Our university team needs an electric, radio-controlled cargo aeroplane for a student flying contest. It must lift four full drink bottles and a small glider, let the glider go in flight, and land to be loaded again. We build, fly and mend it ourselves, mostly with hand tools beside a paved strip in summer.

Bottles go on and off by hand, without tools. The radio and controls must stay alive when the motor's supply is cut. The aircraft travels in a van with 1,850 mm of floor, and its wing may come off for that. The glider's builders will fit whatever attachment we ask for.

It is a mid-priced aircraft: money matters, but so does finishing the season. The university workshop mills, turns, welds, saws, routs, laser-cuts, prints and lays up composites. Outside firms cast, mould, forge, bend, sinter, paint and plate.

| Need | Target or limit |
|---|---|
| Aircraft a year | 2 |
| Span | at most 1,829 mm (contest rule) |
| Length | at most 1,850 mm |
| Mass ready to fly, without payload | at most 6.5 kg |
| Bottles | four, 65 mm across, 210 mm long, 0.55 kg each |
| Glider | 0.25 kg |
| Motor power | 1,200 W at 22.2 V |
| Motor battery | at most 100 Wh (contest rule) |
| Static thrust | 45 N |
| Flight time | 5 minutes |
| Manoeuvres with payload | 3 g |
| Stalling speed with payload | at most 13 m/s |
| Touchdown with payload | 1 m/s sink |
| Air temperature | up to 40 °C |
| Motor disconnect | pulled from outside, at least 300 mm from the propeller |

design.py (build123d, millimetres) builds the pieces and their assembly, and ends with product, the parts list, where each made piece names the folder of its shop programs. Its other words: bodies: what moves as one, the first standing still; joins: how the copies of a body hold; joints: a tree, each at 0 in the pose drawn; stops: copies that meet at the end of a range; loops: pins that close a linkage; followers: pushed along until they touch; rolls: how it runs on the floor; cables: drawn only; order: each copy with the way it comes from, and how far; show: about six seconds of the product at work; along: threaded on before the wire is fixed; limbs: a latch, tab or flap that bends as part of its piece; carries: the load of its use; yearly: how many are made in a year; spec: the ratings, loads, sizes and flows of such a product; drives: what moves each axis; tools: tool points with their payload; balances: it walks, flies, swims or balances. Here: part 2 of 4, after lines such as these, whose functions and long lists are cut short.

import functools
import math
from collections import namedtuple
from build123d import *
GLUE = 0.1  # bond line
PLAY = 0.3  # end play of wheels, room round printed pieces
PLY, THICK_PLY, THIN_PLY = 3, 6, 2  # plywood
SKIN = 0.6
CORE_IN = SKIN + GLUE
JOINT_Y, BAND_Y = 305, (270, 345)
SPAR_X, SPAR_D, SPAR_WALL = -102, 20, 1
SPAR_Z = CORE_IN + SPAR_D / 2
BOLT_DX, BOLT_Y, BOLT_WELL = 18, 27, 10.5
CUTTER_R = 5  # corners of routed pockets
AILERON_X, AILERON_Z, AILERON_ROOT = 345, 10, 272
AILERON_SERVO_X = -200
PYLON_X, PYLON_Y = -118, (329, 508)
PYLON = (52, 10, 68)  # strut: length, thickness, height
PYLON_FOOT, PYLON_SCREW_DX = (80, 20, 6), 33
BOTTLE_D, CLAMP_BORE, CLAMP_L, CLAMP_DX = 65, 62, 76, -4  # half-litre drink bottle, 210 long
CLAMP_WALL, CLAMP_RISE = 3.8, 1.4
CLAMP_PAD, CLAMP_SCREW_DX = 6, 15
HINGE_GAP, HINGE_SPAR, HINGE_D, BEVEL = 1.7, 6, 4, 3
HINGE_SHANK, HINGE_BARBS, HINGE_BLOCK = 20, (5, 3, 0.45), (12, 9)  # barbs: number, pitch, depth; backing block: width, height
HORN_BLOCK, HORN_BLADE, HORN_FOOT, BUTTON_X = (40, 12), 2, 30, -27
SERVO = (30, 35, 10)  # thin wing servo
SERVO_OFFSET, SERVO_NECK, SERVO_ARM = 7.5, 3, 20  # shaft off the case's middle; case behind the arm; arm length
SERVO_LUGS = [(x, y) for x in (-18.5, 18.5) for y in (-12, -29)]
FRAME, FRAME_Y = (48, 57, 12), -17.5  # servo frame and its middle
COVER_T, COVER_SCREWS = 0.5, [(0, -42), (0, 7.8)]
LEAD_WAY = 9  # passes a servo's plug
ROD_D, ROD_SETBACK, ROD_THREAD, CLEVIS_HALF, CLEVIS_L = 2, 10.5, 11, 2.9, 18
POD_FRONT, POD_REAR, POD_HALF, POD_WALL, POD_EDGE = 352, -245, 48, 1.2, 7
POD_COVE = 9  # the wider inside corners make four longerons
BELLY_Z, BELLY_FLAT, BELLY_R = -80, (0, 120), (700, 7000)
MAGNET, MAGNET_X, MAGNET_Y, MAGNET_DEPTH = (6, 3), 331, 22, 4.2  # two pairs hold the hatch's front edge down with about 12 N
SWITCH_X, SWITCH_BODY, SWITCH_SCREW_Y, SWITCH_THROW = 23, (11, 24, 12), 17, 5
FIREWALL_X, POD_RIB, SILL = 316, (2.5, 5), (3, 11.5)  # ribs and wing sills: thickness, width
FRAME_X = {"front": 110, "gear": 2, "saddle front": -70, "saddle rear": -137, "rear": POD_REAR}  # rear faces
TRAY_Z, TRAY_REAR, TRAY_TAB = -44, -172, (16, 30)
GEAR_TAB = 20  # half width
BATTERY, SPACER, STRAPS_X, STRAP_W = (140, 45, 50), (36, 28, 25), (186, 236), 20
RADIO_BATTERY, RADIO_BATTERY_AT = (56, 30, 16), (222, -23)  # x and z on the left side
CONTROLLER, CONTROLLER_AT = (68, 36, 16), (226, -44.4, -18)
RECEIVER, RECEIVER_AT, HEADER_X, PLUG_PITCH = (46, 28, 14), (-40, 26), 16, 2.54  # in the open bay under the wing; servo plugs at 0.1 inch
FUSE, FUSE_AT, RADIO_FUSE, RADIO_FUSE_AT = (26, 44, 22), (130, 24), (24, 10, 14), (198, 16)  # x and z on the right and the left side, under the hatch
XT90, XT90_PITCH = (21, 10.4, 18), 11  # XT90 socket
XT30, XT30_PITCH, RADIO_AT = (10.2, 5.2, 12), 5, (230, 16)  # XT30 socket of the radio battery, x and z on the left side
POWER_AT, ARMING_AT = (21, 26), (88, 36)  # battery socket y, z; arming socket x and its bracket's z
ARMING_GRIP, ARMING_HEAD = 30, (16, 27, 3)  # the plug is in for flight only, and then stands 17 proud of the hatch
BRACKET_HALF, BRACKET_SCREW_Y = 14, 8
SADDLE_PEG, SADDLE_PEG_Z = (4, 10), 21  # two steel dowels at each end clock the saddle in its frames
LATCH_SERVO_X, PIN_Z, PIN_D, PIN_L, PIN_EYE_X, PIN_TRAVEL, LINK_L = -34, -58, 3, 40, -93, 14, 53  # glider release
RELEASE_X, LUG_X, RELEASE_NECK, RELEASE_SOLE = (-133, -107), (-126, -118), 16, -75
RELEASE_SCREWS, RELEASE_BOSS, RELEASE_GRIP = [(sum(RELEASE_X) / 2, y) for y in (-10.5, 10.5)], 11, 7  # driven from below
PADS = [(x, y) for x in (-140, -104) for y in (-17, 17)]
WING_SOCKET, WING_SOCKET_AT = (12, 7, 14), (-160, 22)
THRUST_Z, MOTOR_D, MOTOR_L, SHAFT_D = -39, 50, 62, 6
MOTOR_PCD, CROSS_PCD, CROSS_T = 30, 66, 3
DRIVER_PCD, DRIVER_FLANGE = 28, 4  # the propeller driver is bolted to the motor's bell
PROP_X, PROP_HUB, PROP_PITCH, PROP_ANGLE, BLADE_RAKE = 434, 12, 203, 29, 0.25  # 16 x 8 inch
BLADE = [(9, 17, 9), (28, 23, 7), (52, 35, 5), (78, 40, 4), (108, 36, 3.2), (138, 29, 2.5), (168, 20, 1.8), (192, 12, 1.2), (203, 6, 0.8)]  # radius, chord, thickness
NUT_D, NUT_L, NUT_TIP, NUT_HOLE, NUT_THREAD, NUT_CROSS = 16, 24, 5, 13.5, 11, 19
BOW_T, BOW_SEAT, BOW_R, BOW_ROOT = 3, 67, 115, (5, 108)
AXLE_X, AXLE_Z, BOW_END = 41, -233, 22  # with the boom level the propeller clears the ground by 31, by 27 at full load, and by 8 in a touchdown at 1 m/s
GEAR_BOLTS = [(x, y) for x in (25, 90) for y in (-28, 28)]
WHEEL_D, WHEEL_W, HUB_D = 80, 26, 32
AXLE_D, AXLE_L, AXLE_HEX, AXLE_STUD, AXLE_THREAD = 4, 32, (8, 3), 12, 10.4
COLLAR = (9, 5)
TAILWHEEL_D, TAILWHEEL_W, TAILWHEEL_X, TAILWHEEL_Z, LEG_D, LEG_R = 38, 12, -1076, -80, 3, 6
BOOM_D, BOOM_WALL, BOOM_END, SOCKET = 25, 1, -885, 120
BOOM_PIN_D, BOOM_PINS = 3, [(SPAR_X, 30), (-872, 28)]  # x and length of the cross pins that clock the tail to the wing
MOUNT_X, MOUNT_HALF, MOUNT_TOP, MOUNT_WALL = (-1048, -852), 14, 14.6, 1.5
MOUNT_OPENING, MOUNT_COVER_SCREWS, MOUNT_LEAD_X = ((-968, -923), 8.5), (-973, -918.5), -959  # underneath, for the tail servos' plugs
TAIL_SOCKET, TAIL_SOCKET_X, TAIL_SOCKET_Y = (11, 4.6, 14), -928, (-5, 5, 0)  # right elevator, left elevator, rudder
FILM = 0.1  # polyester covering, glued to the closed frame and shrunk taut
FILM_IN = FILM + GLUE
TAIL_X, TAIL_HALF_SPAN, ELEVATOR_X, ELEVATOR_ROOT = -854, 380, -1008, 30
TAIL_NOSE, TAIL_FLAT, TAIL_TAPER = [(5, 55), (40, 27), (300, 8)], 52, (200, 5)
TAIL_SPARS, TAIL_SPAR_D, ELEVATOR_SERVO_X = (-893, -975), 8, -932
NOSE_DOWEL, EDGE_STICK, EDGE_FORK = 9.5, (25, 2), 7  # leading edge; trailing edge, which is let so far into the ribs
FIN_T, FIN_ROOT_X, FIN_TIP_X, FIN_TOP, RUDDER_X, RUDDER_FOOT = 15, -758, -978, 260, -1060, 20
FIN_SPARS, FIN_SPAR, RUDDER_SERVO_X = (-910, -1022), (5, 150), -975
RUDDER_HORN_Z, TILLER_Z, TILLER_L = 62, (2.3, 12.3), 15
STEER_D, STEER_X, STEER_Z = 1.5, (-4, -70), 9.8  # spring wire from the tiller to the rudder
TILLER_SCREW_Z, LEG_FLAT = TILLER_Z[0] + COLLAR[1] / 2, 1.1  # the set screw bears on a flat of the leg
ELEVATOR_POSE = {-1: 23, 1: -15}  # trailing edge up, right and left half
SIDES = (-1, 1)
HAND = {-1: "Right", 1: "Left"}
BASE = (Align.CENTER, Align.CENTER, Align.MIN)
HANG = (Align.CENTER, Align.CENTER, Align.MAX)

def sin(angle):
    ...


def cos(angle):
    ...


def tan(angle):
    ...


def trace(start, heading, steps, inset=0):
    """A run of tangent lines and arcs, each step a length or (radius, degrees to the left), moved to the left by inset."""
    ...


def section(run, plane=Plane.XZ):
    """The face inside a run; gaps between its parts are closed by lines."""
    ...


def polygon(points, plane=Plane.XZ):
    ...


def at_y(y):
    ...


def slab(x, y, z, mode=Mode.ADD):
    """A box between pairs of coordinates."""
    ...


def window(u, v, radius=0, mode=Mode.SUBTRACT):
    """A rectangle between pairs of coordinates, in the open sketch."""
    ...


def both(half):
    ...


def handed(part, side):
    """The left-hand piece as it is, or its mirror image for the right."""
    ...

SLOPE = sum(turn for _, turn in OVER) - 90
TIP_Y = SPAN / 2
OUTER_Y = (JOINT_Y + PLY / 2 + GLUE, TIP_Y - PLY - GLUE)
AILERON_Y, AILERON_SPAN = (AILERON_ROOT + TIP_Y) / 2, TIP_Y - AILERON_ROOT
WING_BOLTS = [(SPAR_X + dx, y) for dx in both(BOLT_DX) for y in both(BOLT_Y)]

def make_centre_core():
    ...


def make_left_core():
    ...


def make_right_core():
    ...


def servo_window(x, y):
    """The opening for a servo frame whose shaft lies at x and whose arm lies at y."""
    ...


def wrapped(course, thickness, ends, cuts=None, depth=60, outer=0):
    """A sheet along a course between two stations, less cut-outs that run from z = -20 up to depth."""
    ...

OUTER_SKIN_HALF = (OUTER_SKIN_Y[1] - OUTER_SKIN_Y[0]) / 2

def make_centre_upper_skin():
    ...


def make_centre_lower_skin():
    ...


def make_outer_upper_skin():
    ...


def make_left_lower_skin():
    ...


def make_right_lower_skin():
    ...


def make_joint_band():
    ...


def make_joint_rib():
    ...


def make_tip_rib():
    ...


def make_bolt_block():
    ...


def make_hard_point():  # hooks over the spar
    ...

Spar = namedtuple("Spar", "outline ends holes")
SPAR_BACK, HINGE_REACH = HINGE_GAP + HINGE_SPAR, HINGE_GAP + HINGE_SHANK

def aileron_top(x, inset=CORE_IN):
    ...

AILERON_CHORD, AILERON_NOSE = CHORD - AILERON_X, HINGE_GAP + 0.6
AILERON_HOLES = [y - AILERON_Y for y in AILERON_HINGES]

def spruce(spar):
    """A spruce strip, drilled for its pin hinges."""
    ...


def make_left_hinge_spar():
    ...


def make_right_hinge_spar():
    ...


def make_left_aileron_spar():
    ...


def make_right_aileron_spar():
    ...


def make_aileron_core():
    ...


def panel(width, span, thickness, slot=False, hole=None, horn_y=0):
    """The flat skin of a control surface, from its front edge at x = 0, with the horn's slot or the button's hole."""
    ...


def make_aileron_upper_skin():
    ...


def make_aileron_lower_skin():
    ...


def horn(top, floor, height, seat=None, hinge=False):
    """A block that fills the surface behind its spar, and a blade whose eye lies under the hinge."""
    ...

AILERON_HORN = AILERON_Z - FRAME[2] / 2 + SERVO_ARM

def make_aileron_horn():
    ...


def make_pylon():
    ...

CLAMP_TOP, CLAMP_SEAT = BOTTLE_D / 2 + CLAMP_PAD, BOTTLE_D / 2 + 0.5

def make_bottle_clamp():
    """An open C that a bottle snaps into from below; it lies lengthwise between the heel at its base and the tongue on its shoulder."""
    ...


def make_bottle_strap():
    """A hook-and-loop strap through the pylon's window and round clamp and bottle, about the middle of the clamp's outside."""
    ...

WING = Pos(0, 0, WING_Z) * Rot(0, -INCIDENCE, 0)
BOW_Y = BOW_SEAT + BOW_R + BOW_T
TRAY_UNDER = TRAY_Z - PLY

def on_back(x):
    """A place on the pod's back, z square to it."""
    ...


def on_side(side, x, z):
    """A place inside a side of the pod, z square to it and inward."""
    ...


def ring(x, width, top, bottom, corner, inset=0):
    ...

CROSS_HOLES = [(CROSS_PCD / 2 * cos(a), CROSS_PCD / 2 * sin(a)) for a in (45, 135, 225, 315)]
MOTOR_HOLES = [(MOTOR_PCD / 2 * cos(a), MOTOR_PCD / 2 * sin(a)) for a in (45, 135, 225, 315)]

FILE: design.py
def make_gear_plate():
    with BuildPart() as plate:
        with BuildSketch():
            window((FRAME_X["gear"] + PLY + GLUE, FRAME_X["front"] - GLUE), both(POD_HALF - POD_COVE - 2), mode=Mode.ADD)
            window((FRAME_X["gear"], FRAME_X["front"] + PLY), both(GEAR_TAB), mode=Mode.ADD)
            window((38, 77), both(24), 8)
            with Locations(*GEAR_BOLTS):
                Circle(2.75, mode=Mode.SUBTRACT)
        extrude(amount=THICK_PLY)
    return plate.part


SADDLE_PEGS = [Pos(x, y, SADDLE_PEG_Z) * Rot(0, turn, 0) for x, turn in ((FRAME_X["saddle rear"], 90), (FRAME_X["saddle front"] + PLY, -90)) for y in both(BOLT_Y)]


def make_wing_saddle():  # ties wing bolts to boom
    rear, front = FRAME_X["saddle rear"] + PLY + GLUE, FRAME_X["saddle front"] - GLUE
    with BuildPart() as saddle:
        with BuildSketch(Plane.YZ.offset(rear)):
            Circle(BOOM_D / 2 + 3)
            for side in SIDES:
                add(polygon([(side * y, z) for y, z in ((10, 11), (13, 8), (BOLT_Y, 15), (BOLT_Y + 7, 15), (BOLT_Y + 7, 36), (BOLT_Y - 7, 36), (BOLT_Y - 7, 18))][::side], Plane.XY))
            window(both(BOLT_Y), (26, 36), mode=Mode.ADD)
            Circle(BOOM_D / 2 + GLUE, mode=Mode.SUBTRACT)
        extrude(amount=front - rear)
        for side in SIDES:
            slab((SPAR_X - BOLT_DX + 8, SPAR_X + BOLT_DX - 8), (side * (BOOM_D / 2 + 4), side * 40), (0, 26), Mode.SUBTRACT)
        split(bisect_by=Plane(WING), keep=Keep.BOTTOM)
        with Locations(*[WING * Pos(x, y, 0) for x, y in WING_BOLTS]):
            Hole(3, 12)  # M5 heat-set insert
        with Locations(*SADDLE_PEGS):
            Cylinder(SADDLE_PEG[0] / 2 + GLUE, SADDLE_PEG[1] + GLUE, align=BASE, mode=Mode.SUBTRACT)
        with Locations((BOOM_PINS[0][0], 0, 0)):
            Cylinder(BOOM_PIN_D / 2 + GLUE, 40, rotation=(90, 0, 0), mode=Mode.SUBTRACT)
    return saddle.part


def make_arming_bracket():
    x, z = ARMING_AT
    with BuildPart() as bracket:
        slab((x - 10, FRAME_X["front"]), both(BRACKET_HALF), (z - 4, z))
        slab((FRAME_X["front"] - 7, FRAME_X["front"]), both(BRACKET_HALF), (z - 4, z + 13))
        with Locations((x, 0, z)):
            Box(XT90[1] + 2 * GLUE, XT90[0] + 2 * GLUE, 10, mode=Mode.SUBTRACT)
        with Locations(*[Pos(FRAME_X["front"], y, z + 8) * Rot(0, 90, 0) for y in both(BRACKET_SCREW_Y)]):
            Hole(1.2, 8)
    return bracket.part


def make_release_housing():  # the pin passes two cheeks and the glider's lug between them; with the pin drawn, it unscrews from below
    with BuildPart() as housing:
        slab(RELEASE_X, both(RELEASE_NECK / 2), (RELEASE_SOLE, TRAY_UNDER))
        with Locations(*[(x, y, TRAY_UNDER) for x, y in RELEASE_SCREWS]):
            Cylinder(RELEASE_BOSS / 2, TRAY_UNDER - RELEASE_SOLE, align=HANG)
        with BuildSketch(Plane.XY.offset(RELEASE_SOLE)):
            window((PADS[0][0] - 7, PADS[-1][0] + 7), both(PADS[-1][1] + 7), 7, Mode.ADD)
        extrude(amount=-2)
        slab(LUG_X, both(5), (RELEASE_SOLE - 3, PIN_Z + 6), Mode.SUBTRACT)
        mouth = housing.edges().group_by(Axis.Z)[0].filter_by(lambda e: abs(e.center().Y) < 6 and LUG_X[0] - 1 < e.center().X < LUG_X[1] + 1)
        chamfer(mouth, 1)
        with Locations(*[Pos(x, y, RELEASE_SOLE - 2) * Rot(180, 0, 0) for x, y in RELEASE_SCREWS]):
            CounterBoreHole(1.7, 3.2, TRAY_UNDER - RELEASE_GRIP - RELEASE_SOLE + 2)
        with Locations(*[(x, y, TRAY_UNDER) for x, y in RELEASE_SCREWS]):
            Hole(2.35, 2.5)  # the barrels of the blind nuts locate it
        with Locations((sum(RELEASE_X) / 2, 0, PIN_Z)):
            Cylinder((PIN_D + PLAY) / 2, 40, rotation=(0, 90, 0), mode=Mode.SUBTRACT)
    return housing.part


PIN_FLAT, PIN_EYE = 7, 3


def make_release_pin():  # along -x from its hammered end
    thick, wide = 0.4 * PIN_D, 1.96 * PIN_D
    with BuildPart() as pin:
        with BuildSketch(Plane.YZ):
            Rectangle(thick, wide)
        extrude(amount=-PIN_FLAT)
        with BuildSketch(Plane.YZ.offset(-PIN_FLAT)):
            Rectangle(thick, wide)
        with BuildSketch(Plane.YZ.offset(-PIN_FLAT - 1.2 * PIN_D)):
            Circle(PIN_D / 2)
        loft()
        with BuildSketch(Plane.YZ.offset(-PIN_L)):
            Circle(PIN_D / 2)
        extrude(amount=PIN_L - PIN_FLAT - 1.2 * PIN_D)
        chamfer(pin.edges().sort_by(Axis.X)[0], 0.4)
        with Locations((-PIN_EYE, 0, 0)):
            Cylinder(ROD_D / 2 + 0.05, 5, rotation=(90, 0, 0), mode=Mode.SUBTRACT)
    return pin.part


# ======================================================================== motor and propeller, z along the shaft
MOTOR_X = FIREWALL_X + THICK_PLY + CROSS_T
SHAFT_L, ADAPTER_L, STUD_L = MOTOR_L + 10, PROP_X - MOTOR_X - MOTOR_L, 22
DRIVER_HOLES = [(DRIVER_PCD / 2 * cos(a), DRIVER_PCD / 2 * sin(a)) for a in (0, 90, 180, 270)]


def make_cross_mount():
    with BuildPart() as mount:
        with BuildSketch():
            Circle(13)
            for angle in both(45):
                SlotCenterToCenter(CROSS_PCD, 13, rotation=angle)
            Circle(6, mode=Mode.SUBTRACT)
            with Locations(*CROSS_HOLES):
                Circle(1.7, mode=Mode.SUBTRACT)
        extrude(amount=CROSS_T)
        with Locations(*[Pos(x, y, 0) * Rot(180, 0, 0) for x, y in MOTOR_HOLES]):
            CounterSinkHole(1.7, 3.36, counter_sink_angle=90)
    return mount.part


def make_motor_stator():
    with BuildPart() as stator:
        Cylinder(MOTOR_D / 2 - 1, 9, align=BASE)
        chamfer(stator.edges().sort_by(Axis.Z)[0], 1.5)
        Cylinder(9.5, 52, align=BASE)
        with BuildSketch(Plane.XY.offset(14)):
            with PolarLocations(15, 12):
                Rectangle(12, 4.4)
        extrude(amount=35)
        Hole(SHAFT_D / 2 + 0.02)
        with Locations(*MOTOR_HOLES):
            Cylinder(1.5, 7, align=BASE, mode=Mode.SUBTRACT)
    return stator.part


def make_motor_rotor():
    r = MOTOR_D / 2
    with BuildPart() as rotor:
        revolve(polygon([(0, -3.5), (5, -3.5), (5, -GLUE), (SHAFT_D / 2, -GLUE), (SHAFT_D / 2, 52.1), (6, 52.1), (6, 55), (r - 3.5, 55), (r - 3.5, 10), (r, 10), (r, 56),
                         (r - 7, MOTOR_L), (SHAFT_D / 2, MOTOR_L), (SHAFT_D / 2, SHAFT_L), (0, SHAFT_L)]), Axis.Z)
        with BuildSketch(Plane.XY.offset(54)):
            with PolarLocations(13, 4, 45):
                Circle(4.5)
            with Locations(*DRIVER_HOLES):
                Circle(1.5)
        extrude(amount=10, mode=Mode.SUBTRACT)
    return rotor.part


def make_prop_adapter():  # bolt-on driver with an M8 stud, centred on the motor's 6 mm shaft
    with BuildPart() as adapter:
        with BuildSketch(Plane.XY.offset(-ADAPTER_L)):
            for angle in (0, 90):
                SlotCenterToCenter(DRIVER_PCD, 7.5, rotation=angle)
            with Locations(*DRIVER_HOLES):
                Circle(1.6, mode=Mode.SUBTRACT)
        extrude(amount=DRIVER_FLANGE)
        revolve(polygon([(0, -ADAPTER_L), (7, -ADAPTER_L), (7, -14), (11, -6), (11, 0), (4, 0), (4, STUD_L), (0, STUD_L)]), Axis.Z)
        with Locations((0, 0, -ADAPTER_L)):
            Cylinder(SHAFT_D / 2 + 0.01, SHAFT_L - MOTOR_L + 2, align=BASE, mode=Mode.SUBTRACT)
    return adapter.part


def blade_section(radius, chord, thickness):
    angle = min(math.degrees(math.atan(PROP_PITCH / (2 * math.pi * radius))), 10 + 0.6 * radius)
    with BuildSketch(Plane((0, radius, PROP_HUB / 2 + BLADE_RAKE * max(chord - BLADE[0][1], 0)), x_dir=(cos(angle), 0, -sin(angle)), z_dir=(0, -1, 0))) as sketch:
        with BuildLine():
            shape = [(0.58, 0), (0.25, 0.38), (-0.1, 0.6), (-0.34, 0.4), (-0.42, 0), (-0.34, -0.3), (-0.1, -0.38), (0.25, -0.22), (0.58, -0.08)]
            points = [(u * chord, v * thickness) for u, v in shape]
            Spline(*points)
            Line(points[-1], points[0])
        make_face()
    return sketch.sketch


def make_propeller():
    with BuildPart() as blade:
        loft([blade_section(*row) for row in BLADE])
    with BuildPart() as propeller:
        Cylinder(14, PROP_HUB, align=BASE)
        with PolarLocations(0, 2):
            add(blade.part)
        Hole(4.03)
    return propeller.part


NUT_SKIRT, NUT_WAIST = 4, (6.1, 15)
NUT_PROFILE = [(NUT_D / 2, NUT_SKIRT), NUT_WAIST, (NUT_TIP / 2, NUT_L)]


def make_cone_nut():
    with BuildPart() as nut:
        bore = [[(0, NUT_L)], [(0, NUT_HOLE + 2)], [(3.4, NUT_HOLE)], [(3.4, NUT_THREAD)], [(4, NUT_THREAD)], [(4, 0)]]
        revolve(section([[(NUT_D / 2, 0)], NUT_PROFILE, *bore]), Axis.Z)
        with Locations((0, 0, NUT_CROSS)):
            Cylinder(1.25, NUT_D, rotation=(90, 0, 0), mode=Mode.SUBTRACT)  # tommy bar
    return nut.part


# ======================================================================== gear
BOW_MID = BOW_R + BOW_T / 2
BOW_ARC = BOW_MID * math.pi / 2
BOW_DROP = BELLY_Z - BOW_T - BOW_R - AXLE_Z


def bow_edges(run):
    """Rear and front edge of a leg, so far along it from the seat."""
    share = run / (BOW_ARC + BOW_DROP)
    return [root + (AXLE_X + end - root) * share for root, end in zip(BOW_ROOT, both(BOW_END))]


def make_gear_bow():
    centre = -BOW_T - BOW_R
    with BuildPart() as bend:
        for angle in range(0, 91, 10):
            with BuildSketch(Plane((0, BOW_SEAT, centre), x_dir=(1, 0, 0), z_dir=(0, -cos(angle), sin(angle)))):
                window(bow_edges(BOW_ARC * angle / 90), (BOW_R - 5, BOW_R + BOW_T + 5), mode=Mode.ADD)
        loft()
        with BuildSketch(Plane.YZ):
            with Locations((BOW_SEAT, centre)):
                Circle(BOW_R + BOW_T)
                Circle(BOW_R, mode=Mode.SUBTRACT)
        extrude(amount=BOW_ROOT[1] + 10, mode=Mode.INTERSECT)
    with BuildPart() as bow:
        add(bend.part)
        rear, front = bow_edges(BOW_ARC)
        axle = centre - BOW_DROP
        end = [(AXLE_X - BOW_END, axle), (AXLE_X, axle - BOW_END), (AXLE_X + BOW_END, axle)]
        extrude(section([[(rear, centre)], end, [(front, centre)]], at_y(BOW_Y)), BOW_T, dir=(0, -1, 0))
        with Locations((AXLE_X, BOW_Y, axle)):
            Cylinder(2.65, 3 * BOW_T, rotation=(90, 0, 0), mode=Mode.SUBTRACT)
        mirror(about=Plane.XZ)
        slab(BOW_ROOT, both(BOW_SEAT), (-BOW_T, 0))
        with Locations(*GEAR_BOLTS):
            Hole(2.25, BOW_T)
    return bow.part


AXLE_FIT = AXLE_D - 0.05


def make_axle():  # M5 stud through the leg
    with BuildPart() as axle:
        with BuildSketch():
            RegularPolygon(AXLE_HEX[0] / 2, 6, major_radius=False)
        extrude(amount=AXLE_HEX[1])
        Cylinder(2.5, AXLE_STUD, align=HANG)
        Cylinder(AXLE_FIT / 2, AXLE_HEX[1] + AXLE_L, align=BASE)
        chamfer([axle.edges().sort_by(Axis.Z)[k] for k in (0, -1)], 0.5)
    return axle.part


def tyre(diameter, width, bore):
    with BuildPart() as part:
        with BuildSketch(Plane.XZ):
            window((bore / 2, diameter / 2), both(width / 2), mode=Mode.ADD)
            fillet(vertices().group_by(Axis.X)[-1], 0.42 * width)
            fillet(vertices().group_by(Axis.X)[0], 0.15 * width)
        revolve(axis=Axis.Z)
    return part.part


def make_tyre():
    return tyre(WHEEL_D, WHEEL_W, HUB_D)


def make_wheel_hub():
    with BuildPart() as hub:
        Cylinder(HUB_D / 2, WHEEL_W - 4)
        for side in SIDES:
            with BuildSketch(Plane.XY.offset(side * 6)):
                Circle(HUB_D / 2 - 3)
                with PolarLocations(0, 3):
                    Rectangle(HUB_D, 2, mode=Mode.SUBTRACT)
            extrude(amount=side * 10, mode=Mode.SUBTRACT)
        Cylinder(4.5, WHEEL_W)
        Hole(AXLE_D / 2 + 0.02)
    return hub.part


def make_tailwheel():
    with BuildPart() as wheel:
        add(tyre(TAILWHEEL_D, TAILWHEEL_W, 12))
        Cylinder(7, TAILWHEEL_W - 3)
        Cylinder(3, TAILWHEEL_W)
        Hole(LEG_D / 2 + 0.05)
    return wheel.part


def collar(bore):
    with BuildPart() as part:
        Cylinder(COLLAR[0] / 2, COLLAR[1])
        Hole(bore / 2 + 0.02)
        with Locations(Rot(0, 90, 0)):
            Cylinder(1.5, COLLAR[0], align=BASE, mode=Mode.SUBTRACT)
    return part.part


LEG_PATH = [(0, 0, TILLER_Z[1]), (0, 0, -32), (TAILWHEEL_X - RUDDER_X, 22, TAILWHEEL_Z), (TAILWHEEL_X - RUDDER_X, -13, TAILWHEEL_Z)]


def make_tailwheel_leg():
    with BuildPart() as leg:
        with BuildLine():
            FilletPolyline(*LEG_PATH, radius=LEG_R)
        with BuildSketch(Plane.XY.offset(TILLER_Z[1])):
            Circle(LEG_D / 2)
        sweep()
        slab(both(LEG_D), (-LEG_D, -LEG_FLAT), TILLER_Z, Mode.SUBTRACT)
    return leg.part


def make_tiller():  # ties the tailwheel's leg to the steering spring
    low, high = TILLER_Z
    with BuildPart() as tiller:
        with Locations((0, 0, low)):
            Cylinder(6.5, high - low, align=BASE)
        extrude(polygon([(-3, low), (-3, high), (-TILLER_L, high), (-TILLER_L, high - 5), (-8, low)]), 3.5, both=True)
        with Locations(Pos(-TILLER_L, 0, STEER_Z) * Rot(0, -90, 0)):
            Hole(STEER_D / 2 + GLUE, TILLER_L + STEER_X[0] + PLAY)
        with Locations((0, 0, high)):
            Hole(LEG_D / 2 + 0.1, high)
        with Locations((0, 0, low)):
            Cylinder(COLLAR[0] / 2 + GLUE, COLLAR[1] + GLUE, align=BASE, mode=Mode.SUBTRACT)  # seat of the collar
        with Locations(Pos(0, 0, TILLER_SCREW_Z) * Rot(90, 0, 0)):
            Cylinder(1.6, 7, align=BASE, mode=Mode.SUBTRACT)
    return tiller.part


STEER_R = 3
STEER_PATH = [(STEER_X[0], 0, STEER_Z), (STEER_X[1], 0, STEER_Z), (STEER_X[1], 0, RUDDER_FOOT + THIN_PLY + 3)]


def make_steering_spring():  # gives 11 degrees at the servo's lasting torque, and bends before the servo stalls
    with BuildPart() as spring:
        with BuildLine():
            FilletPolyline(*STEER_PATH, radius=STEER_R)
        with BuildSketch(Plane(STEER_PATH[0], z_dir=(1, 0, 0))):
            Circle(STEER_D / 2)
        sweep()
    return spring.part


# ======================================================================== tail
NOSE_RUN, TAIL_HALF = trace((0, 0), 90, TAIL_NOSE)[-1][-1]
TAPER_X = TAIL_X + NOSE_RUN - TAIL_FLAT - TAIL_TAPER[0] * sin(TAIL_TAPER[1])
TAPER_HALF = TAIL_HALF - TAIL_TAPER[0] * (1 - cos(TAIL_TAPER[1]))
TAIL_ROOT = MOUNT_HALF + GLUE
TAIL_REAR = ELEVATOR_X + HINGE_GAP
ELEVATOR_Y = (ELEVATOR_ROOT + TAIL_HALF_SPAN) / 2
FIN_FOOT = MOUNT_TOP + GLUE
FIN_SPAR_FOOT = MOUNT_WALL - MOUNT_TOP + GLUE
RUDDER_Z = (RUDDER_FOOT + FIN_TOP) / 2
TAIL_SERVO_Z = FRAME[2] / 2 - TAIL_HALF
FIN_SERVO_Y = FIN_T / 2 + FILM_IN - FRAME[2] / 2
SERVO_BAY = [ELEVATOR_Y + FRAME_Y + side * (FRAME[1] / 2 + GLUE + THIN_PLY / 2) for side in SIDES]
TAIL_RIBS = [TAIL_ROOT + THIN_PLY / 2, 86, *SERVO_BAY, 298]

Surface = namedtuple("Surface", "chord span half horn horn_y hinges ribs")
ELEVATOR = Surface(105, TAIL_HALF_SPAN - ELEVATOR_ROOT, 10.6, 28, 0, (-140, 0, 140), 6)
RUDDER = Surface(122, FIN_TOP - RUDDER_FOOT, FIN_T / 2 + FILM_IN, 22, RUDDER_HORN_Z - RUDDER_Z, (-100, 0, 100), 4)


def tail_half(x, inset=FILM_IN):
    return TAPER_HALF + (x - TAPER_X) * tan(TAIL_TAPER[1]) - inset / cos(TAIL_TAPER[1])


def tail_course(rear, inset=0):
    straight = (TAPER_X - rear + inset * sin(TAIL_TAPER[1])) / cos(TAIL_TAPER[1])
    start = (TAPER_X - straight * cos(TAIL_TAPER[1]), straight * sin(TAIL_TAPER[1]) - TAPER_HALF)
    half = [straight, TAIL_TAPER, TAIL_FLAT, *TAIL_NOSE[:0:-1]]
    return start, -TAIL_TAPER[1], [*half, (TAIL_NOSE[0][0], 2 * TAIL_NOSE[0][1]), *half[::-1]]


def make_tail_mount():  # boom socket, spar seats and tailwheel bearing
    r = BOOM_D / 2 + GLUE
    with BuildPart() as mount:
        extrude(ring(MOUNT_X[0], 2 * MOUNT_HALF, MOUNT_TOP, -MOUNT_TOP, 4), MOUNT_X[1] - MOUNT_X[0])
        with BuildSketch(Plane.YZ.offset(MOUNT_X[1])):
            Circle(MOUNT_HALF - GLUE)
            window(both(4), (10, MOUNT_TOP), mode=Mode.ADD)
        extrude(amount=BOOM_END + SOCKET - MOUNT_X[1])
        with BuildSketch(Plane.YZ.offset(BOOM_END)):
            Circle(r)
        extrude(amount=SOCKET, mode=Mode.SUBTRACT)
        chamfer(mount.faces().sort_by(Axis.X)[-1].inner_wires()[0].edges(), 0.5)
        with BuildSketch(Plane.YZ.offset(BOOM_END)):
            Circle(r - BOOM_WALL)
        extrude(amount=-2, mode=Mode.SUBTRACT)
        extrude(ring(BOOM_END - 2, 2 * MOUNT_HALF, MOUNT_TOP, -MOUNT_TOP, 4, MOUNT_WALL), MOUNT_X[0] - BOOM_END + 5, mode=Mode.SUBTRACT)
        with BuildSketch(Plane.XY.offset(-MOUNT_TOP)):
            with Locations((RUDDER_X + 6, 0)):
                SlotOverall(24, 12)
        extrude(amount=MOUNT_TOP + TILLER_Z[0] - PLAY)
        with Locations((RUDDER_X, 0, 0)):
            Hole((LEG_D + PLAY) / 2, 20)
        with Locations(*[(x, 0, 0) for x in TAIL_SPARS]):
            Cylinder(TAIL_SPAR_D / 2 + GLUE, 40, rotation=(90, 0, 0), mode=Mode.SUBTRACT)
        with Locations((BOOM_PINS[1][0], 0, 0)):
            Cylinder(BOOM_PIN_D / 2 + GLUE, 40, rotation=(90, 0, 0), mode=Mode.SUBTRACT)
        with BuildSketch(Plane.XY.offset(-MOUNT_TOP)):
            window(MOUNT_OPENING[0], both(MOUNT_OPENING[1]), 3, Mode.ADD)
        extrude(amount=2 * MOUNT_WALL, mode=Mode.SUBTRACT)
        with Locations(*[(x, 0, -MOUNT_TOP) for x in MOUNT_COVER_SCREWS]):
            Cylinder(3, 7, align=BASE)
            Cylinder(0.9, 7, align=BASE, mode=Mode.SUBTRACT)
        with Locations((MOUNT_LEAD_X, 0, 2)):
            Cylinder(6, 40, rotation=(90, 0, 0), mode=Mode.SUBTRACT)  # elevator leads
        with Locations((RUDDER_SERVO_X, 0, MOUNT_TOP)):
            Hole(6, 4)  # rudder lead
        with Locations(*[(x, 0, MOUNT_WALL - MOUNT_TOP) for x in FIN_SPARS]):
            Box(FIN_SPAR[0] + 2 * (GLUE + MOUNT_WALL), FIN_T + 2 * GLUE, 2 * MOUNT_TOP - MOUNT_WALL, align=BASE)  # cheeks of the fin spars
            Box(FIN_SPAR[0] + 2 * GLUE, FIN_T + 2 * GLUE, 2 * MOUNT_TOP, align=BASE, mode=Mode.SUBTRACT)
    return mount.part


def make_tail_mount_cover():
    with BuildPart() as cover:
        with BuildSketch():
            window((MOUNT_COVER_SCREWS[0] - 5, MOUNT_COVER_SCREWS[1] + 5), both(MOUNT_OPENING[1] + 1.5), 4, Mode.ADD)
            with Locations(*[(x, 0) for x in MOUNT_COVER_SCREWS]):
                Circle(1.25, mode=Mode.SUBTRACT)
        extrude(amount=-COVER_T)
    return cover.part


NOSE_DOWEL_X, NOSE_DOWEL_L = TAIL_X - TAIL_NOSE[0][0], TAIL_HALF_SPAN - THIN_PLY - GLUE - TAIL_ROOT


def make_tailplane_nose():
    with BuildPart() as dowel:
        Cylinder(NOSE_DOWEL / 2, NOSE_DOWEL_L, align=BASE)
    return dowel.part


def make_tailplane_rib():
    with BuildPart() as rib:
        with BuildSketch(Plane.XZ):
            add(section(trace(*tail_course(ELEVATOR_X + SPAR_BACK + GLUE, FILM_IN), FILM_IN), Plane.XY))
            with Locations(*[(x, 0) for x in TAIL_SPARS]):
                Circle(TAIL_SPAR_D / 2 + GLUE, mode=Mode.SUBTRACT)
            window((TAIL_SPARS[1] + 10, TAIL_SPARS[0] - 10), both(9.5), 6)
            with Locations((NOSE_DOWEL_X, 0)):
                Circle(NOSE_DOWEL / 2 + GLUE, mode=Mode.SUBTRACT)
            window((NOSE_DOWEL_X - NOSE_DOWEL / 4, TAIL_X), both(TAIL_HALF))
        extrude(amount=THIN_PLY / 2, both=True)
    return rib.part


def make_tailplane_tip():
    with BuildPart() as rib:
        extrude(section(trace(*tail_course(TAIL_REAR, FILM_IN), FILM_IN)), THIN_PLY / 2, both=True)
    return rib.part


def tailplane_cuts():
    return servo_window(ELEVATOR_SERVO_X, ELEVATOR_Y)


def make_left_tailplane_covering():
    return wrapped(tail_course(TAIL_REAR), FILM, (TAIL_ROOT, TAIL_HALF_SPAN), tailplane_cuts(), depth=0)


def make_right_tailplane_covering():
    return handed(make_left_tailplane_covering(), -1)


def taper(surface):
    return math.degrees(math.atan((surface.half - FILM_IN - EDGE_STICK[1] / 2) / (surface.chord - HINGE_GAP - BEVEL)))


def surface_half(surface, x, inset=FILM_IN):
    return surface.half + (x + HINGE_GAP + BEVEL) * tan(taper(surface)) - inset / cos(taper(surface))


def nose_spar(surface):
    upper = [(-HINGE_GAP, 2.5), *[(x, surface_half(surface, x)) for x in (-HINGE_GAP - BEVEL, -SPAR_BACK)]]
    return Spar(upper + [(x, -z) for x, z in upper[::-1]], both(surface.span / 2), surface.hinges)


TAIL_HINGE_SPAR = Spar([(x, side * tail_half(ELEVATOR_X + x)) for x, side in ((HINGE_GAP, -1), (SPAR_BACK, -1), (SPAR_BACK, 1), (HINGE_GAP, 1))],
                       (TAIL_ROOT - ELEVATOR_Y, TAIL_HALF_SPAN - THIN_PLY - GLUE - ELEVATOR_Y), ELEVATOR.hinges)
FIN_POST = Spar([(HINGE_GAP, -FIN_T / 2), (SPAR_BACK, -FIN_T / 2), (SPAR_BACK, FIN_T / 2), (HINGE_GAP, FIN_T / 2)], (FIN_FOOT - RUDDER_Z, FIN_TOP - RUDDER_Z), RUDDER.hinges)
FIN_STICK = Spar([(-FIN_SPAR[0] / 2, -FIN_T / 2), (FIN_SPAR[0] / 2, -FIN_T / 2), (FIN_SPAR[0] / 2, FIN_T / 2), (-FIN_SPAR[0] / 2, FIN_T / 2)], (0, FIN_SPAR[1]), ())


def trailing_edge(surface):
    upper = [(run - surface.chord, EDGE_STICK[1] / 2) for run in (EDGE_STICK[0], 0)]
    return Spar(upper + [(x, -z) for x, z in upper[::-1]], both(surface.span / 2), ())


def surface_rib(surface, hole_x, hole_d):
    front, rear = -SPAR_BACK - GLUE, EDGE_STICK[0] - EDGE_FORK - surface.chord
    with BuildPart() as rib:
        with BuildSketch(Plane.XZ):
            add(polygon([(x, side * surface_half(surface, x)) for x, side in ((rear, -1), (front, -1), (front, 1), (rear, 1))], Plane.XY))
            window((-surface.chord, EDGE_STICK[0] + GLUE - surface.chord), both(EDGE_STICK[1] / 2 + GLUE))
            if hole_d:
                with Locations((hole_x, 0)):
                    Circle(hole_d / 2, mode=Mode.SUBTRACT)
        extrude(amount=THIN_PLY / 2, both=True)
    return rib.part


def rib_places(surface):
    return [(k / (surface.ribs - 1) - 0.5) * (surface.span - THIN_PLY) for k in range(surface.ribs)]


def surface_face(surface, side):
    """Where a covering lies: on the horn's side (-1) or the button's (1), with z = 0 its lower face."""
    x = -HINGE_GAP - BEVEL
    return Pos(x, 0, side * surface.half) * Rot(0, -side * taper(surface), 0) * Pos(0, 0, -FILM * (side > 0))


BUTTON_RUN = BUTTON_X + HINGE_GAP + BEVEL


def button_seat(surface):
    return surface_face(surface, 1) * Pos(BUTTON_RUN, 0, FILM)


def covering(surface, side):
    width = (surface.chord - HINGE_GAP - BEVEL) / cos(taper(surface))
    return panel(width, surface.span, FILM, slot=side < 0, hole=BUTTON_RUN if side > 0 else None, horn_y=surface.horn_y)


def tail_horn(surface):
    return horn(lambda x: surface_half(surface, x), lambda x: -surface_half(surface, x), surface.horn, button_seat(surface), surface.horn_y in surface.hinges)


def make_tailplane_hinge_spar():
    return spruce(TAIL_HINGE_SPAR)


def make_elevator_spar():
    return spruce(nose_spar(ELEVATOR))


def make_elevator_edge():
    return spruce(trailing_edge(ELEVATOR))


def make_elevator_rib():
    return surface_rib(ELEVATOR, 0, 0)


def make_elevator_upper_covering():
    return covering(ELEVATOR, 1)


def make_elevator_lower_covering():
    return covering(ELEVATOR, -1)


def make_elevator_horn():
    return tail_horn(ELEVATOR)


def make_fin_post():
    return spruce(FIN_POST)


def make_fin_spar():
    return spruce(FIN_STICK)


def make_rudder_spar():
    return spruce(nose_spar(RUDDER))


def make_rudder_edge():
    return spruce(trailing_edge(RUDDER))


def make_rudder_rib():
    return surface_rib(RUDDER, STEER_X[1], STEER_D + 2 * GLUE)


def make_rudder_right_covering():
    return covering(RUDDER, 1)


def make_rudder_left_covering():
    return covering(RUDDER, -1)


def make_rudder_horn():
    return tail_horn(RUDDER)


def make_horn_button():
    with BuildPart() as button:
        Cylinder(6, 1.5, align=BASE)
        chamfer(button.edges().sort_by(Axis.Z)[-1], 0.5)
        Hole(1.25)
    return button.part


FIN_BAYS = [[(-895, 27), (-787, 27), (-895, 148)], [(-1008, 85), (-924, 85), (-924, 150), (-1008, 150)], [(-1028, 162), (-908, 162), (-986, 248), (-1028, 248)]]


def fin_sheet(rear, thickness, servo, spars=(), bays=(), hinges=()):
    x, top = RUDDER_SERVO_X - SERVO_OFFSET, RUDDER_HORN_Z + FRAME_Y + FRAME[1] / 2
    with BuildPart() as sheet:
        with BuildSketch(Plane.XZ):
            add(polygon([(rear, FIN_FOOT), (FIN_ROOT_X, FIN_FOOT), (FIN_TIP_X, FIN_TOP), (rear, FIN_TOP)], Plane.XY))
            if servo:
                window((x - FRAME[0] / 2 - servo, x + FRAME[0] / 2 + servo), (0, top + servo), CUTTER_R)
            for spar in spars:
                window((spar - FIN_SPAR[0] / 2 - GLUE, spar + FIN_SPAR[0] / 2 + GLUE), (0, FIN_SPAR_FOOT + FIN_SPAR[1] + GLUE))
            for z in hinges:
                window((RUDDER_X, RUDDER_X + HINGE_REACH + PLAY), (z - HINGE_BLOCK[0] / 2 - GLUE, z + HINGE_BLOCK[0] / 2 + GLUE))
            for bay in bays:
                add(polygon(bay, Plane.XY), mode=Mode.SUBTRACT)
        extrude(amount=thickness / 2, both=True)
    return sheet.part


def make_fin_core():
    return fin_sheet(RUDDER_X + SPAR_BACK + GLUE, FIN_T, GLUE, FIN_SPARS, FIN_BAYS, [RUDDER_Z + z for z in RUDDER.hinges])


def make_fin_right_covering():
    return fin_sheet(RUDDER_X + HINGE_GAP, FILM, 0)


def make_fin_left_covering():
    return fin_sheet(RUDDER_X + HINGE_GAP, FILM, PLAY)


# ======================================================================== servos and linkages: shaft along y, arm toward -z
CASE_Y = (-SERVO_NECK - SERVO[1], -SERVO_NECK)
LUG_HALF, LUG_Y = 21.5, (-33, -8)


def make_servo_case():
    with BuildPart() as case:
        slab((-SERVO_OFFSET - SERVO[0] / 2, SERVO[0] / 2 - SERVO_OFFSET), CASE_Y, both(SERVO[2] / 2))
        fillet(case.edges().filter_by(Axis.Y), 1)
        slab((-SERVO_OFFSET - LUG_HALF, LUG_HALF - SERVO_OFFSET), LUG_Y, both(1))
        with Locations(*[(x - SERVO_OFFSET, y) for x, y in SERVO_LUGS]):
            Hole(1.2)
        with Locations((0, -SERVO_NECK, 0)):
            Cylinder(2.53, 12, rotation=(90, 0, 0), mode=Mode.SUBTRACT)
    return case.part

def make_servo_output():  # the arm on its 25-tooth spline, which is drawn plain
    with BuildPart() as output:
        with BuildSketch(Plane.XZ):
            Circle(4.5)
            add(polygon([(-4, 0), (-2.8, -SERVO_ARM), (2.8, -SERVO_ARM), (4, 0)], Plane.XY))
            with Locations((0, -SERVO_ARM)):
                Circle(2.8)
                Circle(ROD_D / 2 + 0.05, mode=Mode.SUBTRACT)
        extrude(amount=HORN_BLADE / 2, both=True)
        with Locations(Rot(90, 0, 0)):
            Cylinder(3.5, SERVO_NECK - GLUE, align=BASE)
            Cylinder(2.5, SERVO_NECK + 5.9, align=BASE)
            Cylinder(2.2, 2.4, align=HANG)
    return output.part


def make_servo_frame():
    half = FRAME[2] / 2
    with BuildPart() as frame:
        with BuildSketch():
            with Locations((0, FRAME_Y)):
                RectangleRounded(FRAME[0], FRAME[1], CUTTER_R)
            window(both(SERVO[0] / 2 + PLAY), (CASE_Y[0] - PLAY, 0))
            window(both(20), (-SERVO_NECK, 4))
        extrude(amount=half, both=True)
        slab(both(LUG_HALF + PLAY), (LUG_Y[0] - PLAY, LUG_Y[1] + PLAY), (-half, 1), Mode.SUBTRACT)
        for x in both(SERVO_OFFSET):
            slab((x - LEAD_WAY / 2, x + LEAD_WAY / 2), (CASE_Y[0] - 10, CASE_Y[0]), (-half, 2), Mode.SUBTRACT)  # the lead's way out
        with Locations(*SERVO_LUGS, *COVER_SCREWS):
            Hole(0.9)
    return frame.part


def make_servo_cover():
    with BuildPart() as cover:
        with BuildSketch():
            with Locations((0, FRAME_Y)):
                RectangleRounded(FRAME[0], FRAME[1], CUTTER_R)
            SlotOverall(42, 4, mode=Mode.SUBTRACT)
            with Locations(*COVER_SCREWS):
                Circle(1.25, mode=Mode.SUBTRACT)
        extrude(amount=-COVER_T)
    return cover.part


def make_clevis():
    with BuildPart() as clevis:
        with BuildSketch(Plane.XZ):
            Circle(2.8)
            window((0, 10), both(2.8), mode=Mode.ADD)
        extrude(amount=CLEVIS_HALF, both=True)
        with Locations(Pos(10, 0, 0) * Rot(0, 90, 0)):
            Cylinder(2.5, CLEVIS_L - 10, align=BASE)
            Cylinder(ROD_D / 2, CLEVIS_L - 10, align=BASE, mode=Mode.SUBTRACT)
        slab((-4, 8.5), both(HORN_BLADE / 2 + 0.2), both(4), Mode.SUBTRACT)
        Cylinder(ROD_D / 2 + 0.05, 8, rotation=(90, 0, 0), mode=Mode.SUBTRACT)
    return clevis.part


def pushrod(link):
    """Along x, threaded M2 at both ends, for clevis pins so far apart."""
    with BuildPart() as rod:
        with BuildSketch(Plane.YZ):
            Circle(ROD_D / 2)
        extrude(amount=round(link) - 2 * ROD_SETBACK)
    return rod.part


def make_aileron_pushrod():
    return pushrod(AILERON_X + AILERON_SERVO_X)


def make_elevator_pushrod():
    return pushrod(ELEVATOR_SERVO_X - ELEVATOR_X)


def make_rudder_pushrod():
    return pushrod(RUDDER_SERVO_X - RUDDER_X)


def make_release_pushrod():
    return pushrod(LINK_L)


def hinge_half(fork):
    """Half of a nylon hinge point, its barbed shank toward +x."""
    r, (count, pitch, depth) = HINGE_D / 2 - 0.05, HINGE_BARBS
    barbs = [point for k in range(count, 0, -1) for point in ((HINGE_REACH - k * pitch, r), (HINGE_REACH - (k - 1) * pitch, r - depth))]
    with BuildPart() as half:
        with BuildSketch(Plane.XZ):
            Circle(1.3)
            window((0, HINGE_GAP + 1), both(1.1), mode=Mode.ADD)
        extrude(amount=1.5 if fork else 0.55, both=True)
        revolve(polygon([(HINGE_GAP, 0), (HINGE_GAP, r), *barbs, (HINGE_REACH, 0)]), Axis.X)
        if fork:
            slab((-2, HINGE_GAP), both(0.6), both(2), Mode.SUBTRACT)
        Cylinder(0.5 if fork else 0.53, 3, rotation=(90, 0, 0), mode=Mode.ADD if fork else Mode.SUBTRACT)
    return half.part


# ======================================================================== bought units and standard parts
def tube(diameter, wall, length):
    with BuildPart() as part:
        Cylinder(diameter / 2, length, align=BASE)
        Hole(diameter / 2 - wall)
    return part.part


def make_boom():
    with BuildPart() as boom:
        add(tube(BOOM_D, BOOM_WALL, FRAME_X["saddle front"] - GLUE - BOOM_END))
        with Locations(*[(0, 0, x - BOOM_END) for x, _ in BOOM_PINS]):  # both holes are drilled in one jig
            Cylinder(BOOM_PIN_D / 2 + 0.05, 2 * BOOM_D, rotation=(90, 0, 0), mode=Mode.SUBTRACT)
    return boom.part


def dowel(d, length, edge=0.3):
    with BuildPart() as part:
        Cylinder(d / 2, length, align=BASE)
        chamfer(part.edges().filter_by(GeomType.CIRCLE), edge)
    return part.part


def pack(size, radius):
    with BuildPart() as part:
        Box(*size, align=BASE)
        fillet(part.edges(), radius)
    return part.part


def make_controller():
    with BuildPart() as unit:
        add(pack(CONTROLLER, 2))
        with Locations((0, 0, CONTROLLER[2])):
            with GridLocations(1, 4, 1, 7):
                Box(CONTROLLER[0] - 20, 2, 6, mode=Mode.SUBTRACT)
    return unit.part


def make_receiver():  # eight sockets for servo plugs
    with BuildPart() as unit:
        add(pack(RECEIVER, 1.5))
        with Locations((HEADER_X, 0, RECEIVER[2])):
            with GridLocations(1, PLUG_PITCH, 1, 8):
                Box(8, 2.2, 12, mode=Mode.SUBTRACT)
    return unit.part


def make_servo_plug():
    with BuildPart() as plug:
        Box(8.04, 2.24, 14, align=BASE)
    return plug.part


def lead_socket(size):  # for one servo plug
    with BuildPart() as socket:
        add(pack(size, 1))
        with Locations((0, 0, size[2])):
            Box(8, 2.2, 12, mode=Mode.SUBTRACT)
    return socket.part


def fuse_holder(size, fuse):
    with BuildPart() as holder:
        add(pack(size, 2))
        with Locations((0, 0, size[2])):
            Box(*fuse, align=BASE)
    return holder.part


def xt_key(size, inset=0):
    """The keyed section of an XT connector."""
    with BuildSketch() as key:
        Rectangle(size[1] - 2 * inset, size[0] - 2 * inset)
        chamfer(key.vertices().group_by(Axis.Y)[-1], size[1] / 4)
    return key.sketch


def xt_socket(size):
    with BuildPart() as socket:
        extrude(xt_key(size), size[2] / 2, both=True)
        extrude(xt_key(size, 1), size[2], mode=Mode.SUBTRACT)
    return socket.part


def xt_plug(size, grip):
    with BuildPart() as plug:
        extrude(xt_key(size, 0.98), size[2] / 2 + 1)
        extrude(Pos(0, 0, size[2] / 2 + GLUE) * xt_key(size), grip)
    return plug.part


def make_arming_plug():  # two fingers hook under its head
    with BuildPart() as plug:
        add(xt_plug(XT90, ARMING_GRIP))
        with BuildSketch(Plane.XY.offset(XT90[2] / 2 + GLUE + ARMING_GRIP)):
            RectangleRounded(ARMING_HEAD[0], ARMING_HEAD[1], 4)
        extrude(amount=ARMING_HEAD[2])
        fillet(plug.edges().group_by(Axis.Z)[-1], 1)
    return plug.part


def strap(width, height):
    """A hook-and-loop strap round a battery and the tray."""
    with BuildPart() as band:
        with BuildSketch(Plane.YZ):
            window(both(width / 2 + 1), (-PLY - 1, height + 1), 1.2, Mode.ADD)
            window(both(width / 2), (-PLY, height))
        extrude(amount=STRAP_W / 2, both=True)
    return band.part


def make_radio_switch():
    with BuildPart() as switch:
        with BuildSketch():
            RectangleRounded(17, 44, 3)
        extrude(amount=2)
        Box(*SWITCH_BODY, align=HANG)
        Box(13, 26, 6, align=BASE)
        chamfer(switch.edges().group_by(Axis.Z)[-1], 1.5)
        with Locations((0, 0, 6)):
            Box(6.1, 11.1 + SWITCH_THROW, 6, mode=Mode.SUBTRACT)
        with Locations((0, 0, 1.95)):
            Box(8.1, 13 + SWITCH_THROW, 1.1, align=BASE, mode=Mode.SUBTRACT)
        with Locations(*[(0, y) for y in both(SWITCH_SCREW_Y)]):
            Hole(1.25)
    return switch.part


def make_switch_slider():
    with BuildPart() as slider:
        Box(6, 11, 7, align=BASE)
        fillet(slider.edges().group_by(Axis.Z)[-1], 1.5)
        Box(8, 13, 1, align=HANG)
    return slider.part


def screw(d, length, head_d, head_h, key=0, dome=0):
    """A cap, button or pan head screw; without a key size it has a cross recess."""
    with BuildPart() as part:
        Cylinder(head_d / 2, head_h, align=BASE)
        if dome:
            fillet(part.edges().sort_by(Axis.Z)[-1], dome)
        Cylinder(d / 2, length, align=HANG)
        chamfer(part.edges().sort_by(Axis.Z)[0], 0.12 * d)
        with BuildSketch(Plane.XY.offset(head_h)):
            if key:
                RegularPolygon(key / 2, 6, major_radius=False)
            else:
                Rectangle(0.5 * head_d, 0.12 * head_d)
                Rectangle(0.12 * head_d, 0.5 * head_d)
        extrude(amount=-0.55 * head_h, mode=Mode.SUBTRACT)
    return part.part


def countersunk_m3(length):
    with BuildPart() as part:
        revolve(polygon([(0, -length), (1.5, -length), (1.5, -1.86), (3.36, 0), (0, 0)]), Axis.Z)
        with BuildSketch():
            RegularPolygon(1, 6, major_radius=False)
        extrude(amount=-1.3, mode=Mode.SUBTRACT)
    return part.part


def make_set_screw():
    with BuildPart() as part:
        Cylinder(1.5, 4, align=HANG)
        chamfer(part.edges().sort_by(Axis.Z)[0], 0.36)
        with BuildSketch():
            RegularPolygon(0.75, 6, major_radius=False)
        extrude(amount=-1.5, mode=Mode.SUBTRACT)
    return part.part


def hex_nut(d, across, height, collar=0):
    with BuildPart() as nut:
        with BuildSketch():
            RegularPolygon(across / 2, 6, major_radius=False)
        extrude(amount=height)
        if collar:
            Cylinder(0.7 * d, height + collar, align=BASE)
        Hole(d / 2)
    return nut.part


def insert(d, length):
    with BuildPart() as part:
        Cylinder(d / 2 + 0.5, length, align=HANG)
        Hole(d / 2)
    return part.part


def blind_nut(d, barrel, flange):  # without its prongs
    with BuildPart() as nut:
        Cylinder(flange / 2, 1, align=BASE)
        Cylinder(barrel / 2 - 0.05, 5, align=HANG)
        Hole(d / 2)
    return nut.part


def make_pad():
    with BuildPart() as pad:
        Cone(4.2, 5, 3, align=HANG)
    return pad.part


# ======================================================================== places
WHEEL_Y = BOW_Y + AXLE_HEX[1] + PLAY + WHEEL_W / 2
BASE_X, BASE_Z = AXLE_X - TAILWHEEL_X, TAILWHEEL_Z - AXLE_Z
PITCH = math.degrees(math.atan2(BASE_Z, BASE_X) + math.asin((WHEEL_D - TAILWHEEL_D) / 2 / math.hypot(BASE_X, BASE_Z)))
POSE = Pos(0, 0, WHEEL_D / 2) * Rot(0, 0, -90) * Rot(0, -PITCH, 0) * Pos(-AXLE_X, 0, -AXLE_Z)

HERE, OVERTURNED, TURNED = Location(), Rot(180, 0, 0), Rot(0, 0, 180)
ALONG_X, ALONG_Y = Rot(0, 90, 0), Rot(-90, 0, 0)
UPRIGHT = Rot(90, 0, 0)
MOTOR = Pos(MOTOR_X, 0, THRUST_Z) * ALONG_X
PROP = Pos(PROP_X, 0, THRUST_Z) * ALONG_X * Rot(0, 0, PROP_ANGLE)
SWITCH = on_back(SWITCH_X)
PYLONS = [WING * Pos(PYLON_X, side * y, 0) for side in SIDES for y in PYLON_Y]
CLAMPS = [place * Pos(CLAMP_DX, 0, -PYLON[2] - CLAMP_TOP) for place in PYLONS]
AXLES = [Pos(AXLE_X, side * BOW_Y, AXLE_Z) * Rot(-90 * side, 0, 0) for side in SIDES]
WHEELS = [place * Pos(0, 0, WHEEL_Y - BOW_Y) for place in AXLES]
TAILWHEEL = Pos(TAILWHEEL_X, 0, TAILWHEEL_Z) * UPRIGHT
WHEEL_COLLARS = [place * Pos(0, 0, (WHEEL_W + COLLAR[1]) / 2 + PLAY) for place in WHEELS]
LEG_COLLARS = [Pos(RUDDER_X, 0, -MOUNT_TOP - GLUE - COLLAR[1] / 2) * Rot(0, 0, -90), *[TAILWHEEL * Pos(0, 0, z) * TURNED for z in both((TAILWHEEL_W + COLLAR[1]) / 2 + PLAY)]]
SET_SCREWS = [place * ALONG_X * Pos(0, 0, d / 2 + 4) for places, d in ((WHEEL_COLLARS, AXLE_FIT), (LEG_COLLARS, LEG_D)) for place in places]
TILLER_COLLAR = Pos(RUDDER_X, 0, TILLER_SCREW_Z) * Rot(0, 0, -90)
SET_SCREWS.append(TILLER_COLLAR * ALONG_X * Pos(0, 0, LEG_FLAT + 4))
BATTERY_SOCKET = Pos(FRAME_X["front"] + 1, *POWER_AT) * ALONG_X * Rot(0, 0, 90)
RADIO_SOCKET = on_side(1, *RADIO_AT) * Pos(0, 0, XT30[1] / 2) * ALONG_X
FUSE_PLACE, RADIO_FUSE_PLACE, RADIO_BATTERY_PLACE = on_side(-1, *FUSE_AT), on_side(1, *RADIO_FUSE_AT), on_side(1, *RADIO_BATTERY_AT)
TAIL_SOCKETS = [Pos(TAIL_SOCKET_X, y, MOUNT_TOP - MOUNT_WALL - GLUE - TAIL_SOCKET[0] / 2) * Rot(0, -90, 0) for y in TAIL_SOCKET_Y]
MAGNETS = [on_back(MAGNET_X) * Pos(0, y, -MAGNET_DEPTH) for y in both(MAGNET_Y)]
ARMING_SOCKET = Pos(ARMING_AT[0], 0, ARMING_AT[1])
WING_SOCKETS = [Pos(WING_SOCKET_AT[0], y, TRAY_Z) for y in both(WING_SOCKET_AT[1])]
PLUGS = [Pos(RECEIVER_AT[0] + HEADER_X, RECEIVER_AT[1] + (k - 3.5) * PLUG_PITCH, TRAY_Z + RECEIVER[2] - 6) for k in range(7)]


class Linkage:
    """A servo, its pushrod and what that moves. frame lies at the servo's shaft; hinge is (x, z) in it."""

    def __init__(self, name, frame, hand, hinge, horn_length=0, pose=0, throw=0, link=None):
        self.name, self.frame, self.hand, self.horn_length, self.pose, self.throw = name, frame, hand, horn_length, pose, throw
        self.hinge = frame * Pos(hinge[0], 0, hinge[1])
        self.surface = self.hinge * Rot(0, pose, 0)
        self.length = link or math.hypot(hinge[0], hinge[1] - horn_length + SERVO_ARM)
        x, z = hinge[0] - horn_length * sin(pose), hinge[1] - horn_length * cos(pose)
        reach = math.hypot(x, z)
        swing = math.degrees(math.atan2(-x, -z) - math.acos((SERVO_ARM**2 + reach**2 - self.length**2) / (2 * SERVO_ARM * reach)))
        tip = (-SERVO_ARM * sin(swing), -SERVO_ARM * cos(swing))
        self.rod = frame * Pos(x, 0, z) * Rot(0, -math.degrees(math.atan2(tip[1] - z, tip[0] - x)), 0)
        self.clevises = [self.rod, self.rod * Pos(self.length, 0, 0) * Rot(0, 180, 0)]
        self.case = frame * (HERE if hand > 0 else OVERTURNED)
        self.output = frame * Rot(0, swing, 0) * (HERE if hand > 0 else TURNED)
        self.seat = frame * Pos(-SERVO_OFFSET, 0, 0) * (HERE if hand > 0 else TURNED) * (Rot(0, 180, 0) if link else HERE)


AILERONS = [Linkage(f"{HAND[side].lower()} aileron", WING * Pos(AILERON_SERVO_X, side * AILERON_Y, FRAME[2] / 2), side,
                    (-AILERON_X - AILERON_SERVO_X, AILERON_Z - FRAME[2] / 2), AILERON_HORN, 0, 20) for side in SIDES]
ELEVATORS = [Linkage(f"{HAND[side].lower()} elevator", Pos(ELEVATOR_SERVO_X, side * ELEVATOR_Y, TAIL_SERVO_Z), side,
                     (ELEVATOR_X - ELEVATOR_SERVO_X, -TAIL_SERVO_Z), ELEVATOR.horn, ELEVATOR_POSE[side], 25) for side in SIDES]
STEERING = Linkage("rudder", Pos(RUDDER_SERVO_X, FIN_SERVO_Y, RUDDER_HORN_Z) * UPRIGHT, 1, (RUDDER_X - RUDDER_SERVO_X, FIN_SERVO_Y), RUDDER.horn, 0, 25)
RELEASE_Z = TRAY_Z + GLUE + FRAME[2] / 2
RELEASE = Linkage("glider release", Pos(LATCH_SERVO_X, 0, RELEASE_Z), 1, (PIN_EYE_X - LATCH_SERVO_X, PIN_Z - RELEASE_Z), link=LINK_L)
CONTROLS = [*AILERONS, *ELEVATORS, STEERING]
LINKAGES = [*CONTROLS, RELEASE]
RUDDER_AT = Pos(RUDDER_X, 0, RUDDER_Z) * UPRIGHT
HINGE_ROWS = [*[[c.hand * y for y in AILERON_HOLES] for c in AILERONS], ELEVATOR.hinges, ELEVATOR.hinges, [y - RUDDER.horn_y for y in RUDDER.hinges]]
# A block backs each half of a hinge, but for the tongue that sits in an elevator's horn.
TONGUE_ROWS = [[y for y in row if y or c not in ELEVATORS] for c, row in zip(CONTROLS, HINGE_ROWS)]
HINGE_BLOCKS = [*[c.hinge * Pos(0, y, 0) for c, row in zip(CONTROLS, HINGE_ROWS) for y in row], *[c.surface * Pos(0, y, 0) * TURNED for c, row in zip(CONTROLS, TONGUE_ROWS) for y in row]]
BUTTONS = [*[c.surface * button_seat(ELEVATOR) for c in ELEVATORS], STEERING.surface * button_seat(RUDDER)]


def rod_place(linkage):
    return linkage.rod * Pos(ROD_SETBACK, 0, 0)


def stand(part, *places):
    """Copies of a piece at places in the aircraft's frame."""
    return [POSE * place * part for place in places or [HERE]]


if __name__ == "__main__":
    small_screw, large_screw, servo_cover = screw(2.2, 6.5, 4.2, 1.83, dome=0.8), screw(2.9, 9.5, 5.5, 2.41, dome=1), make_servo_cover()
    cap_m3, insert_m3, xt90_socket, servo_plug = screw(3, 12, 5.5, 3, 2.5), insert(3, 6), xt_socket(XT90), make_servo_plug()
    cover_places = [c.seat * Pos(0, 0, -FRAME[2] / 2) for c in CONTROLS]
    assembly = Compound(children=[
        *stand(make_centre_core(), WING),  # Centre core
        *stand(make_right_core(), WING),  # Right core
        *stand(make_left_core(), WING),  # Left core
        *stand(tube(SPAR_D, SPAR_WALL, 2 * OUTER_Y[1]), WING * Pos(SPAR_X, -OUTER_Y[1], SPAR_Z) * ALONG_Y),  # Main spar
        *stand(make_joint_rib(), *[WING * Pos(0, y, 0) for y in both(JOINT_Y)]),  # Joint rib
        *stand(make_tip_rib(), *[WING * Pos(0, y, 0) for y in both(TIP_Y - PLY / 2)]),  # Tip rib
        *stand(make_bolt_block(), *[WING * Pos(0, y, 0) for y in both(BOLT_Y)]),  # Bolt block
        *stand(make_hard_point(), *[place * Pos(-PYLON_X, 0, 0) for place in PYLONS]),  # Hard point
        *stand(insert_m3, *[place * Pos(dx, 0, CORE_IN) * OVERTURNED for place in PYLONS for dx in both(PYLON_SCREW_DX)]),  # Hard point insert
        *stand(make_right_hinge_spar(), AILERONS[0].hinge),  # Right hinge spar
        *stand(make_left_hinge_spar(), AILERONS[1].hinge),  # Left hinge spar
        *stand(make_centre_upper_skin(), WING),  # Centre upper skin
        *stand(make_centre_lower_skin(), WING),  # Centre lower skin
        *stand(make_outer_upper_skin(), *[WING * Pos(0, y, 0) for y in both(TIP_Y - OUTER_SKIN_HALF)]),  # Outer upper skin
        *stand(make_right_lower_skin(), WING),  # Right lower skin
        *stand(make_left_lower_skin(), WING),  # Left lower skin
        *stand(make_joint_band(), *[WING * Pos(0, y, 0) for y in both(sum(BAND_Y) / 2)]),  # Joint band
        *stand(make_right_aileron_spar(), AILERONS[0].surface),  # Right aileron spar
        *stand(make_left_aileron_spar(), AILERONS[1].surface),  # Left aileron spar
        *stand(make_aileron_core(), *[c.surface for c in AILERONS]),  # Aileron core
        *stand(make_aileron_upper_skin(), *[c.surface * Pos(-AILERON_NOSE, 0, aileron_top(-AILERON_NOSE, SKIN)) * Rot(0, -SLOPE, 0) for c in AILERONS]),  # Aileron upper skin
        *stand(make_aileron_lower_skin(), *[c.surface * Pos(-HINGE_GAP - BEVEL, 0, -AILERON_Z) for c in AILERONS]),  # Aileron lower skin
        *stand(make_aileron_horn(), *[c.surface for c in AILERONS]),  # Aileron horn
        *stand(make_pylon(), *PYLONS),  # Pylon
        *stand(cap_m3, *[place * Pos(dx, 0, -PYLON_FOOT[2]) * OVERTURNED for place in PYLONS for dx in both(PYLON_SCREW_DX)]),  # Pylon screw
        *stand(insert_m3, *[place * Pos(dx, 0, -PYLON[2]) * OVERTURNED for place in PYLONS for dx in both(CLAMP_SCREW_DX)]),  # Pylon insert
        *stand(make_bottle_clamp(), *CLAMPS),  # Bottle clamp
        *stand(countersunk_m3(12), *[place * Pos(dx - CLAMP_DX, 0, CLAMP_SEAT) * OVERTURNED for place in CLAMPS for dx in both(CLAMP_SCREW_DX)]),  # Clamp screw
        *stand(make_bottle_strap(), *[place * Pos(-CLAMP_DX, 0, CLAMP_RISE) for place in CLAMPS]),  # Bottle strap
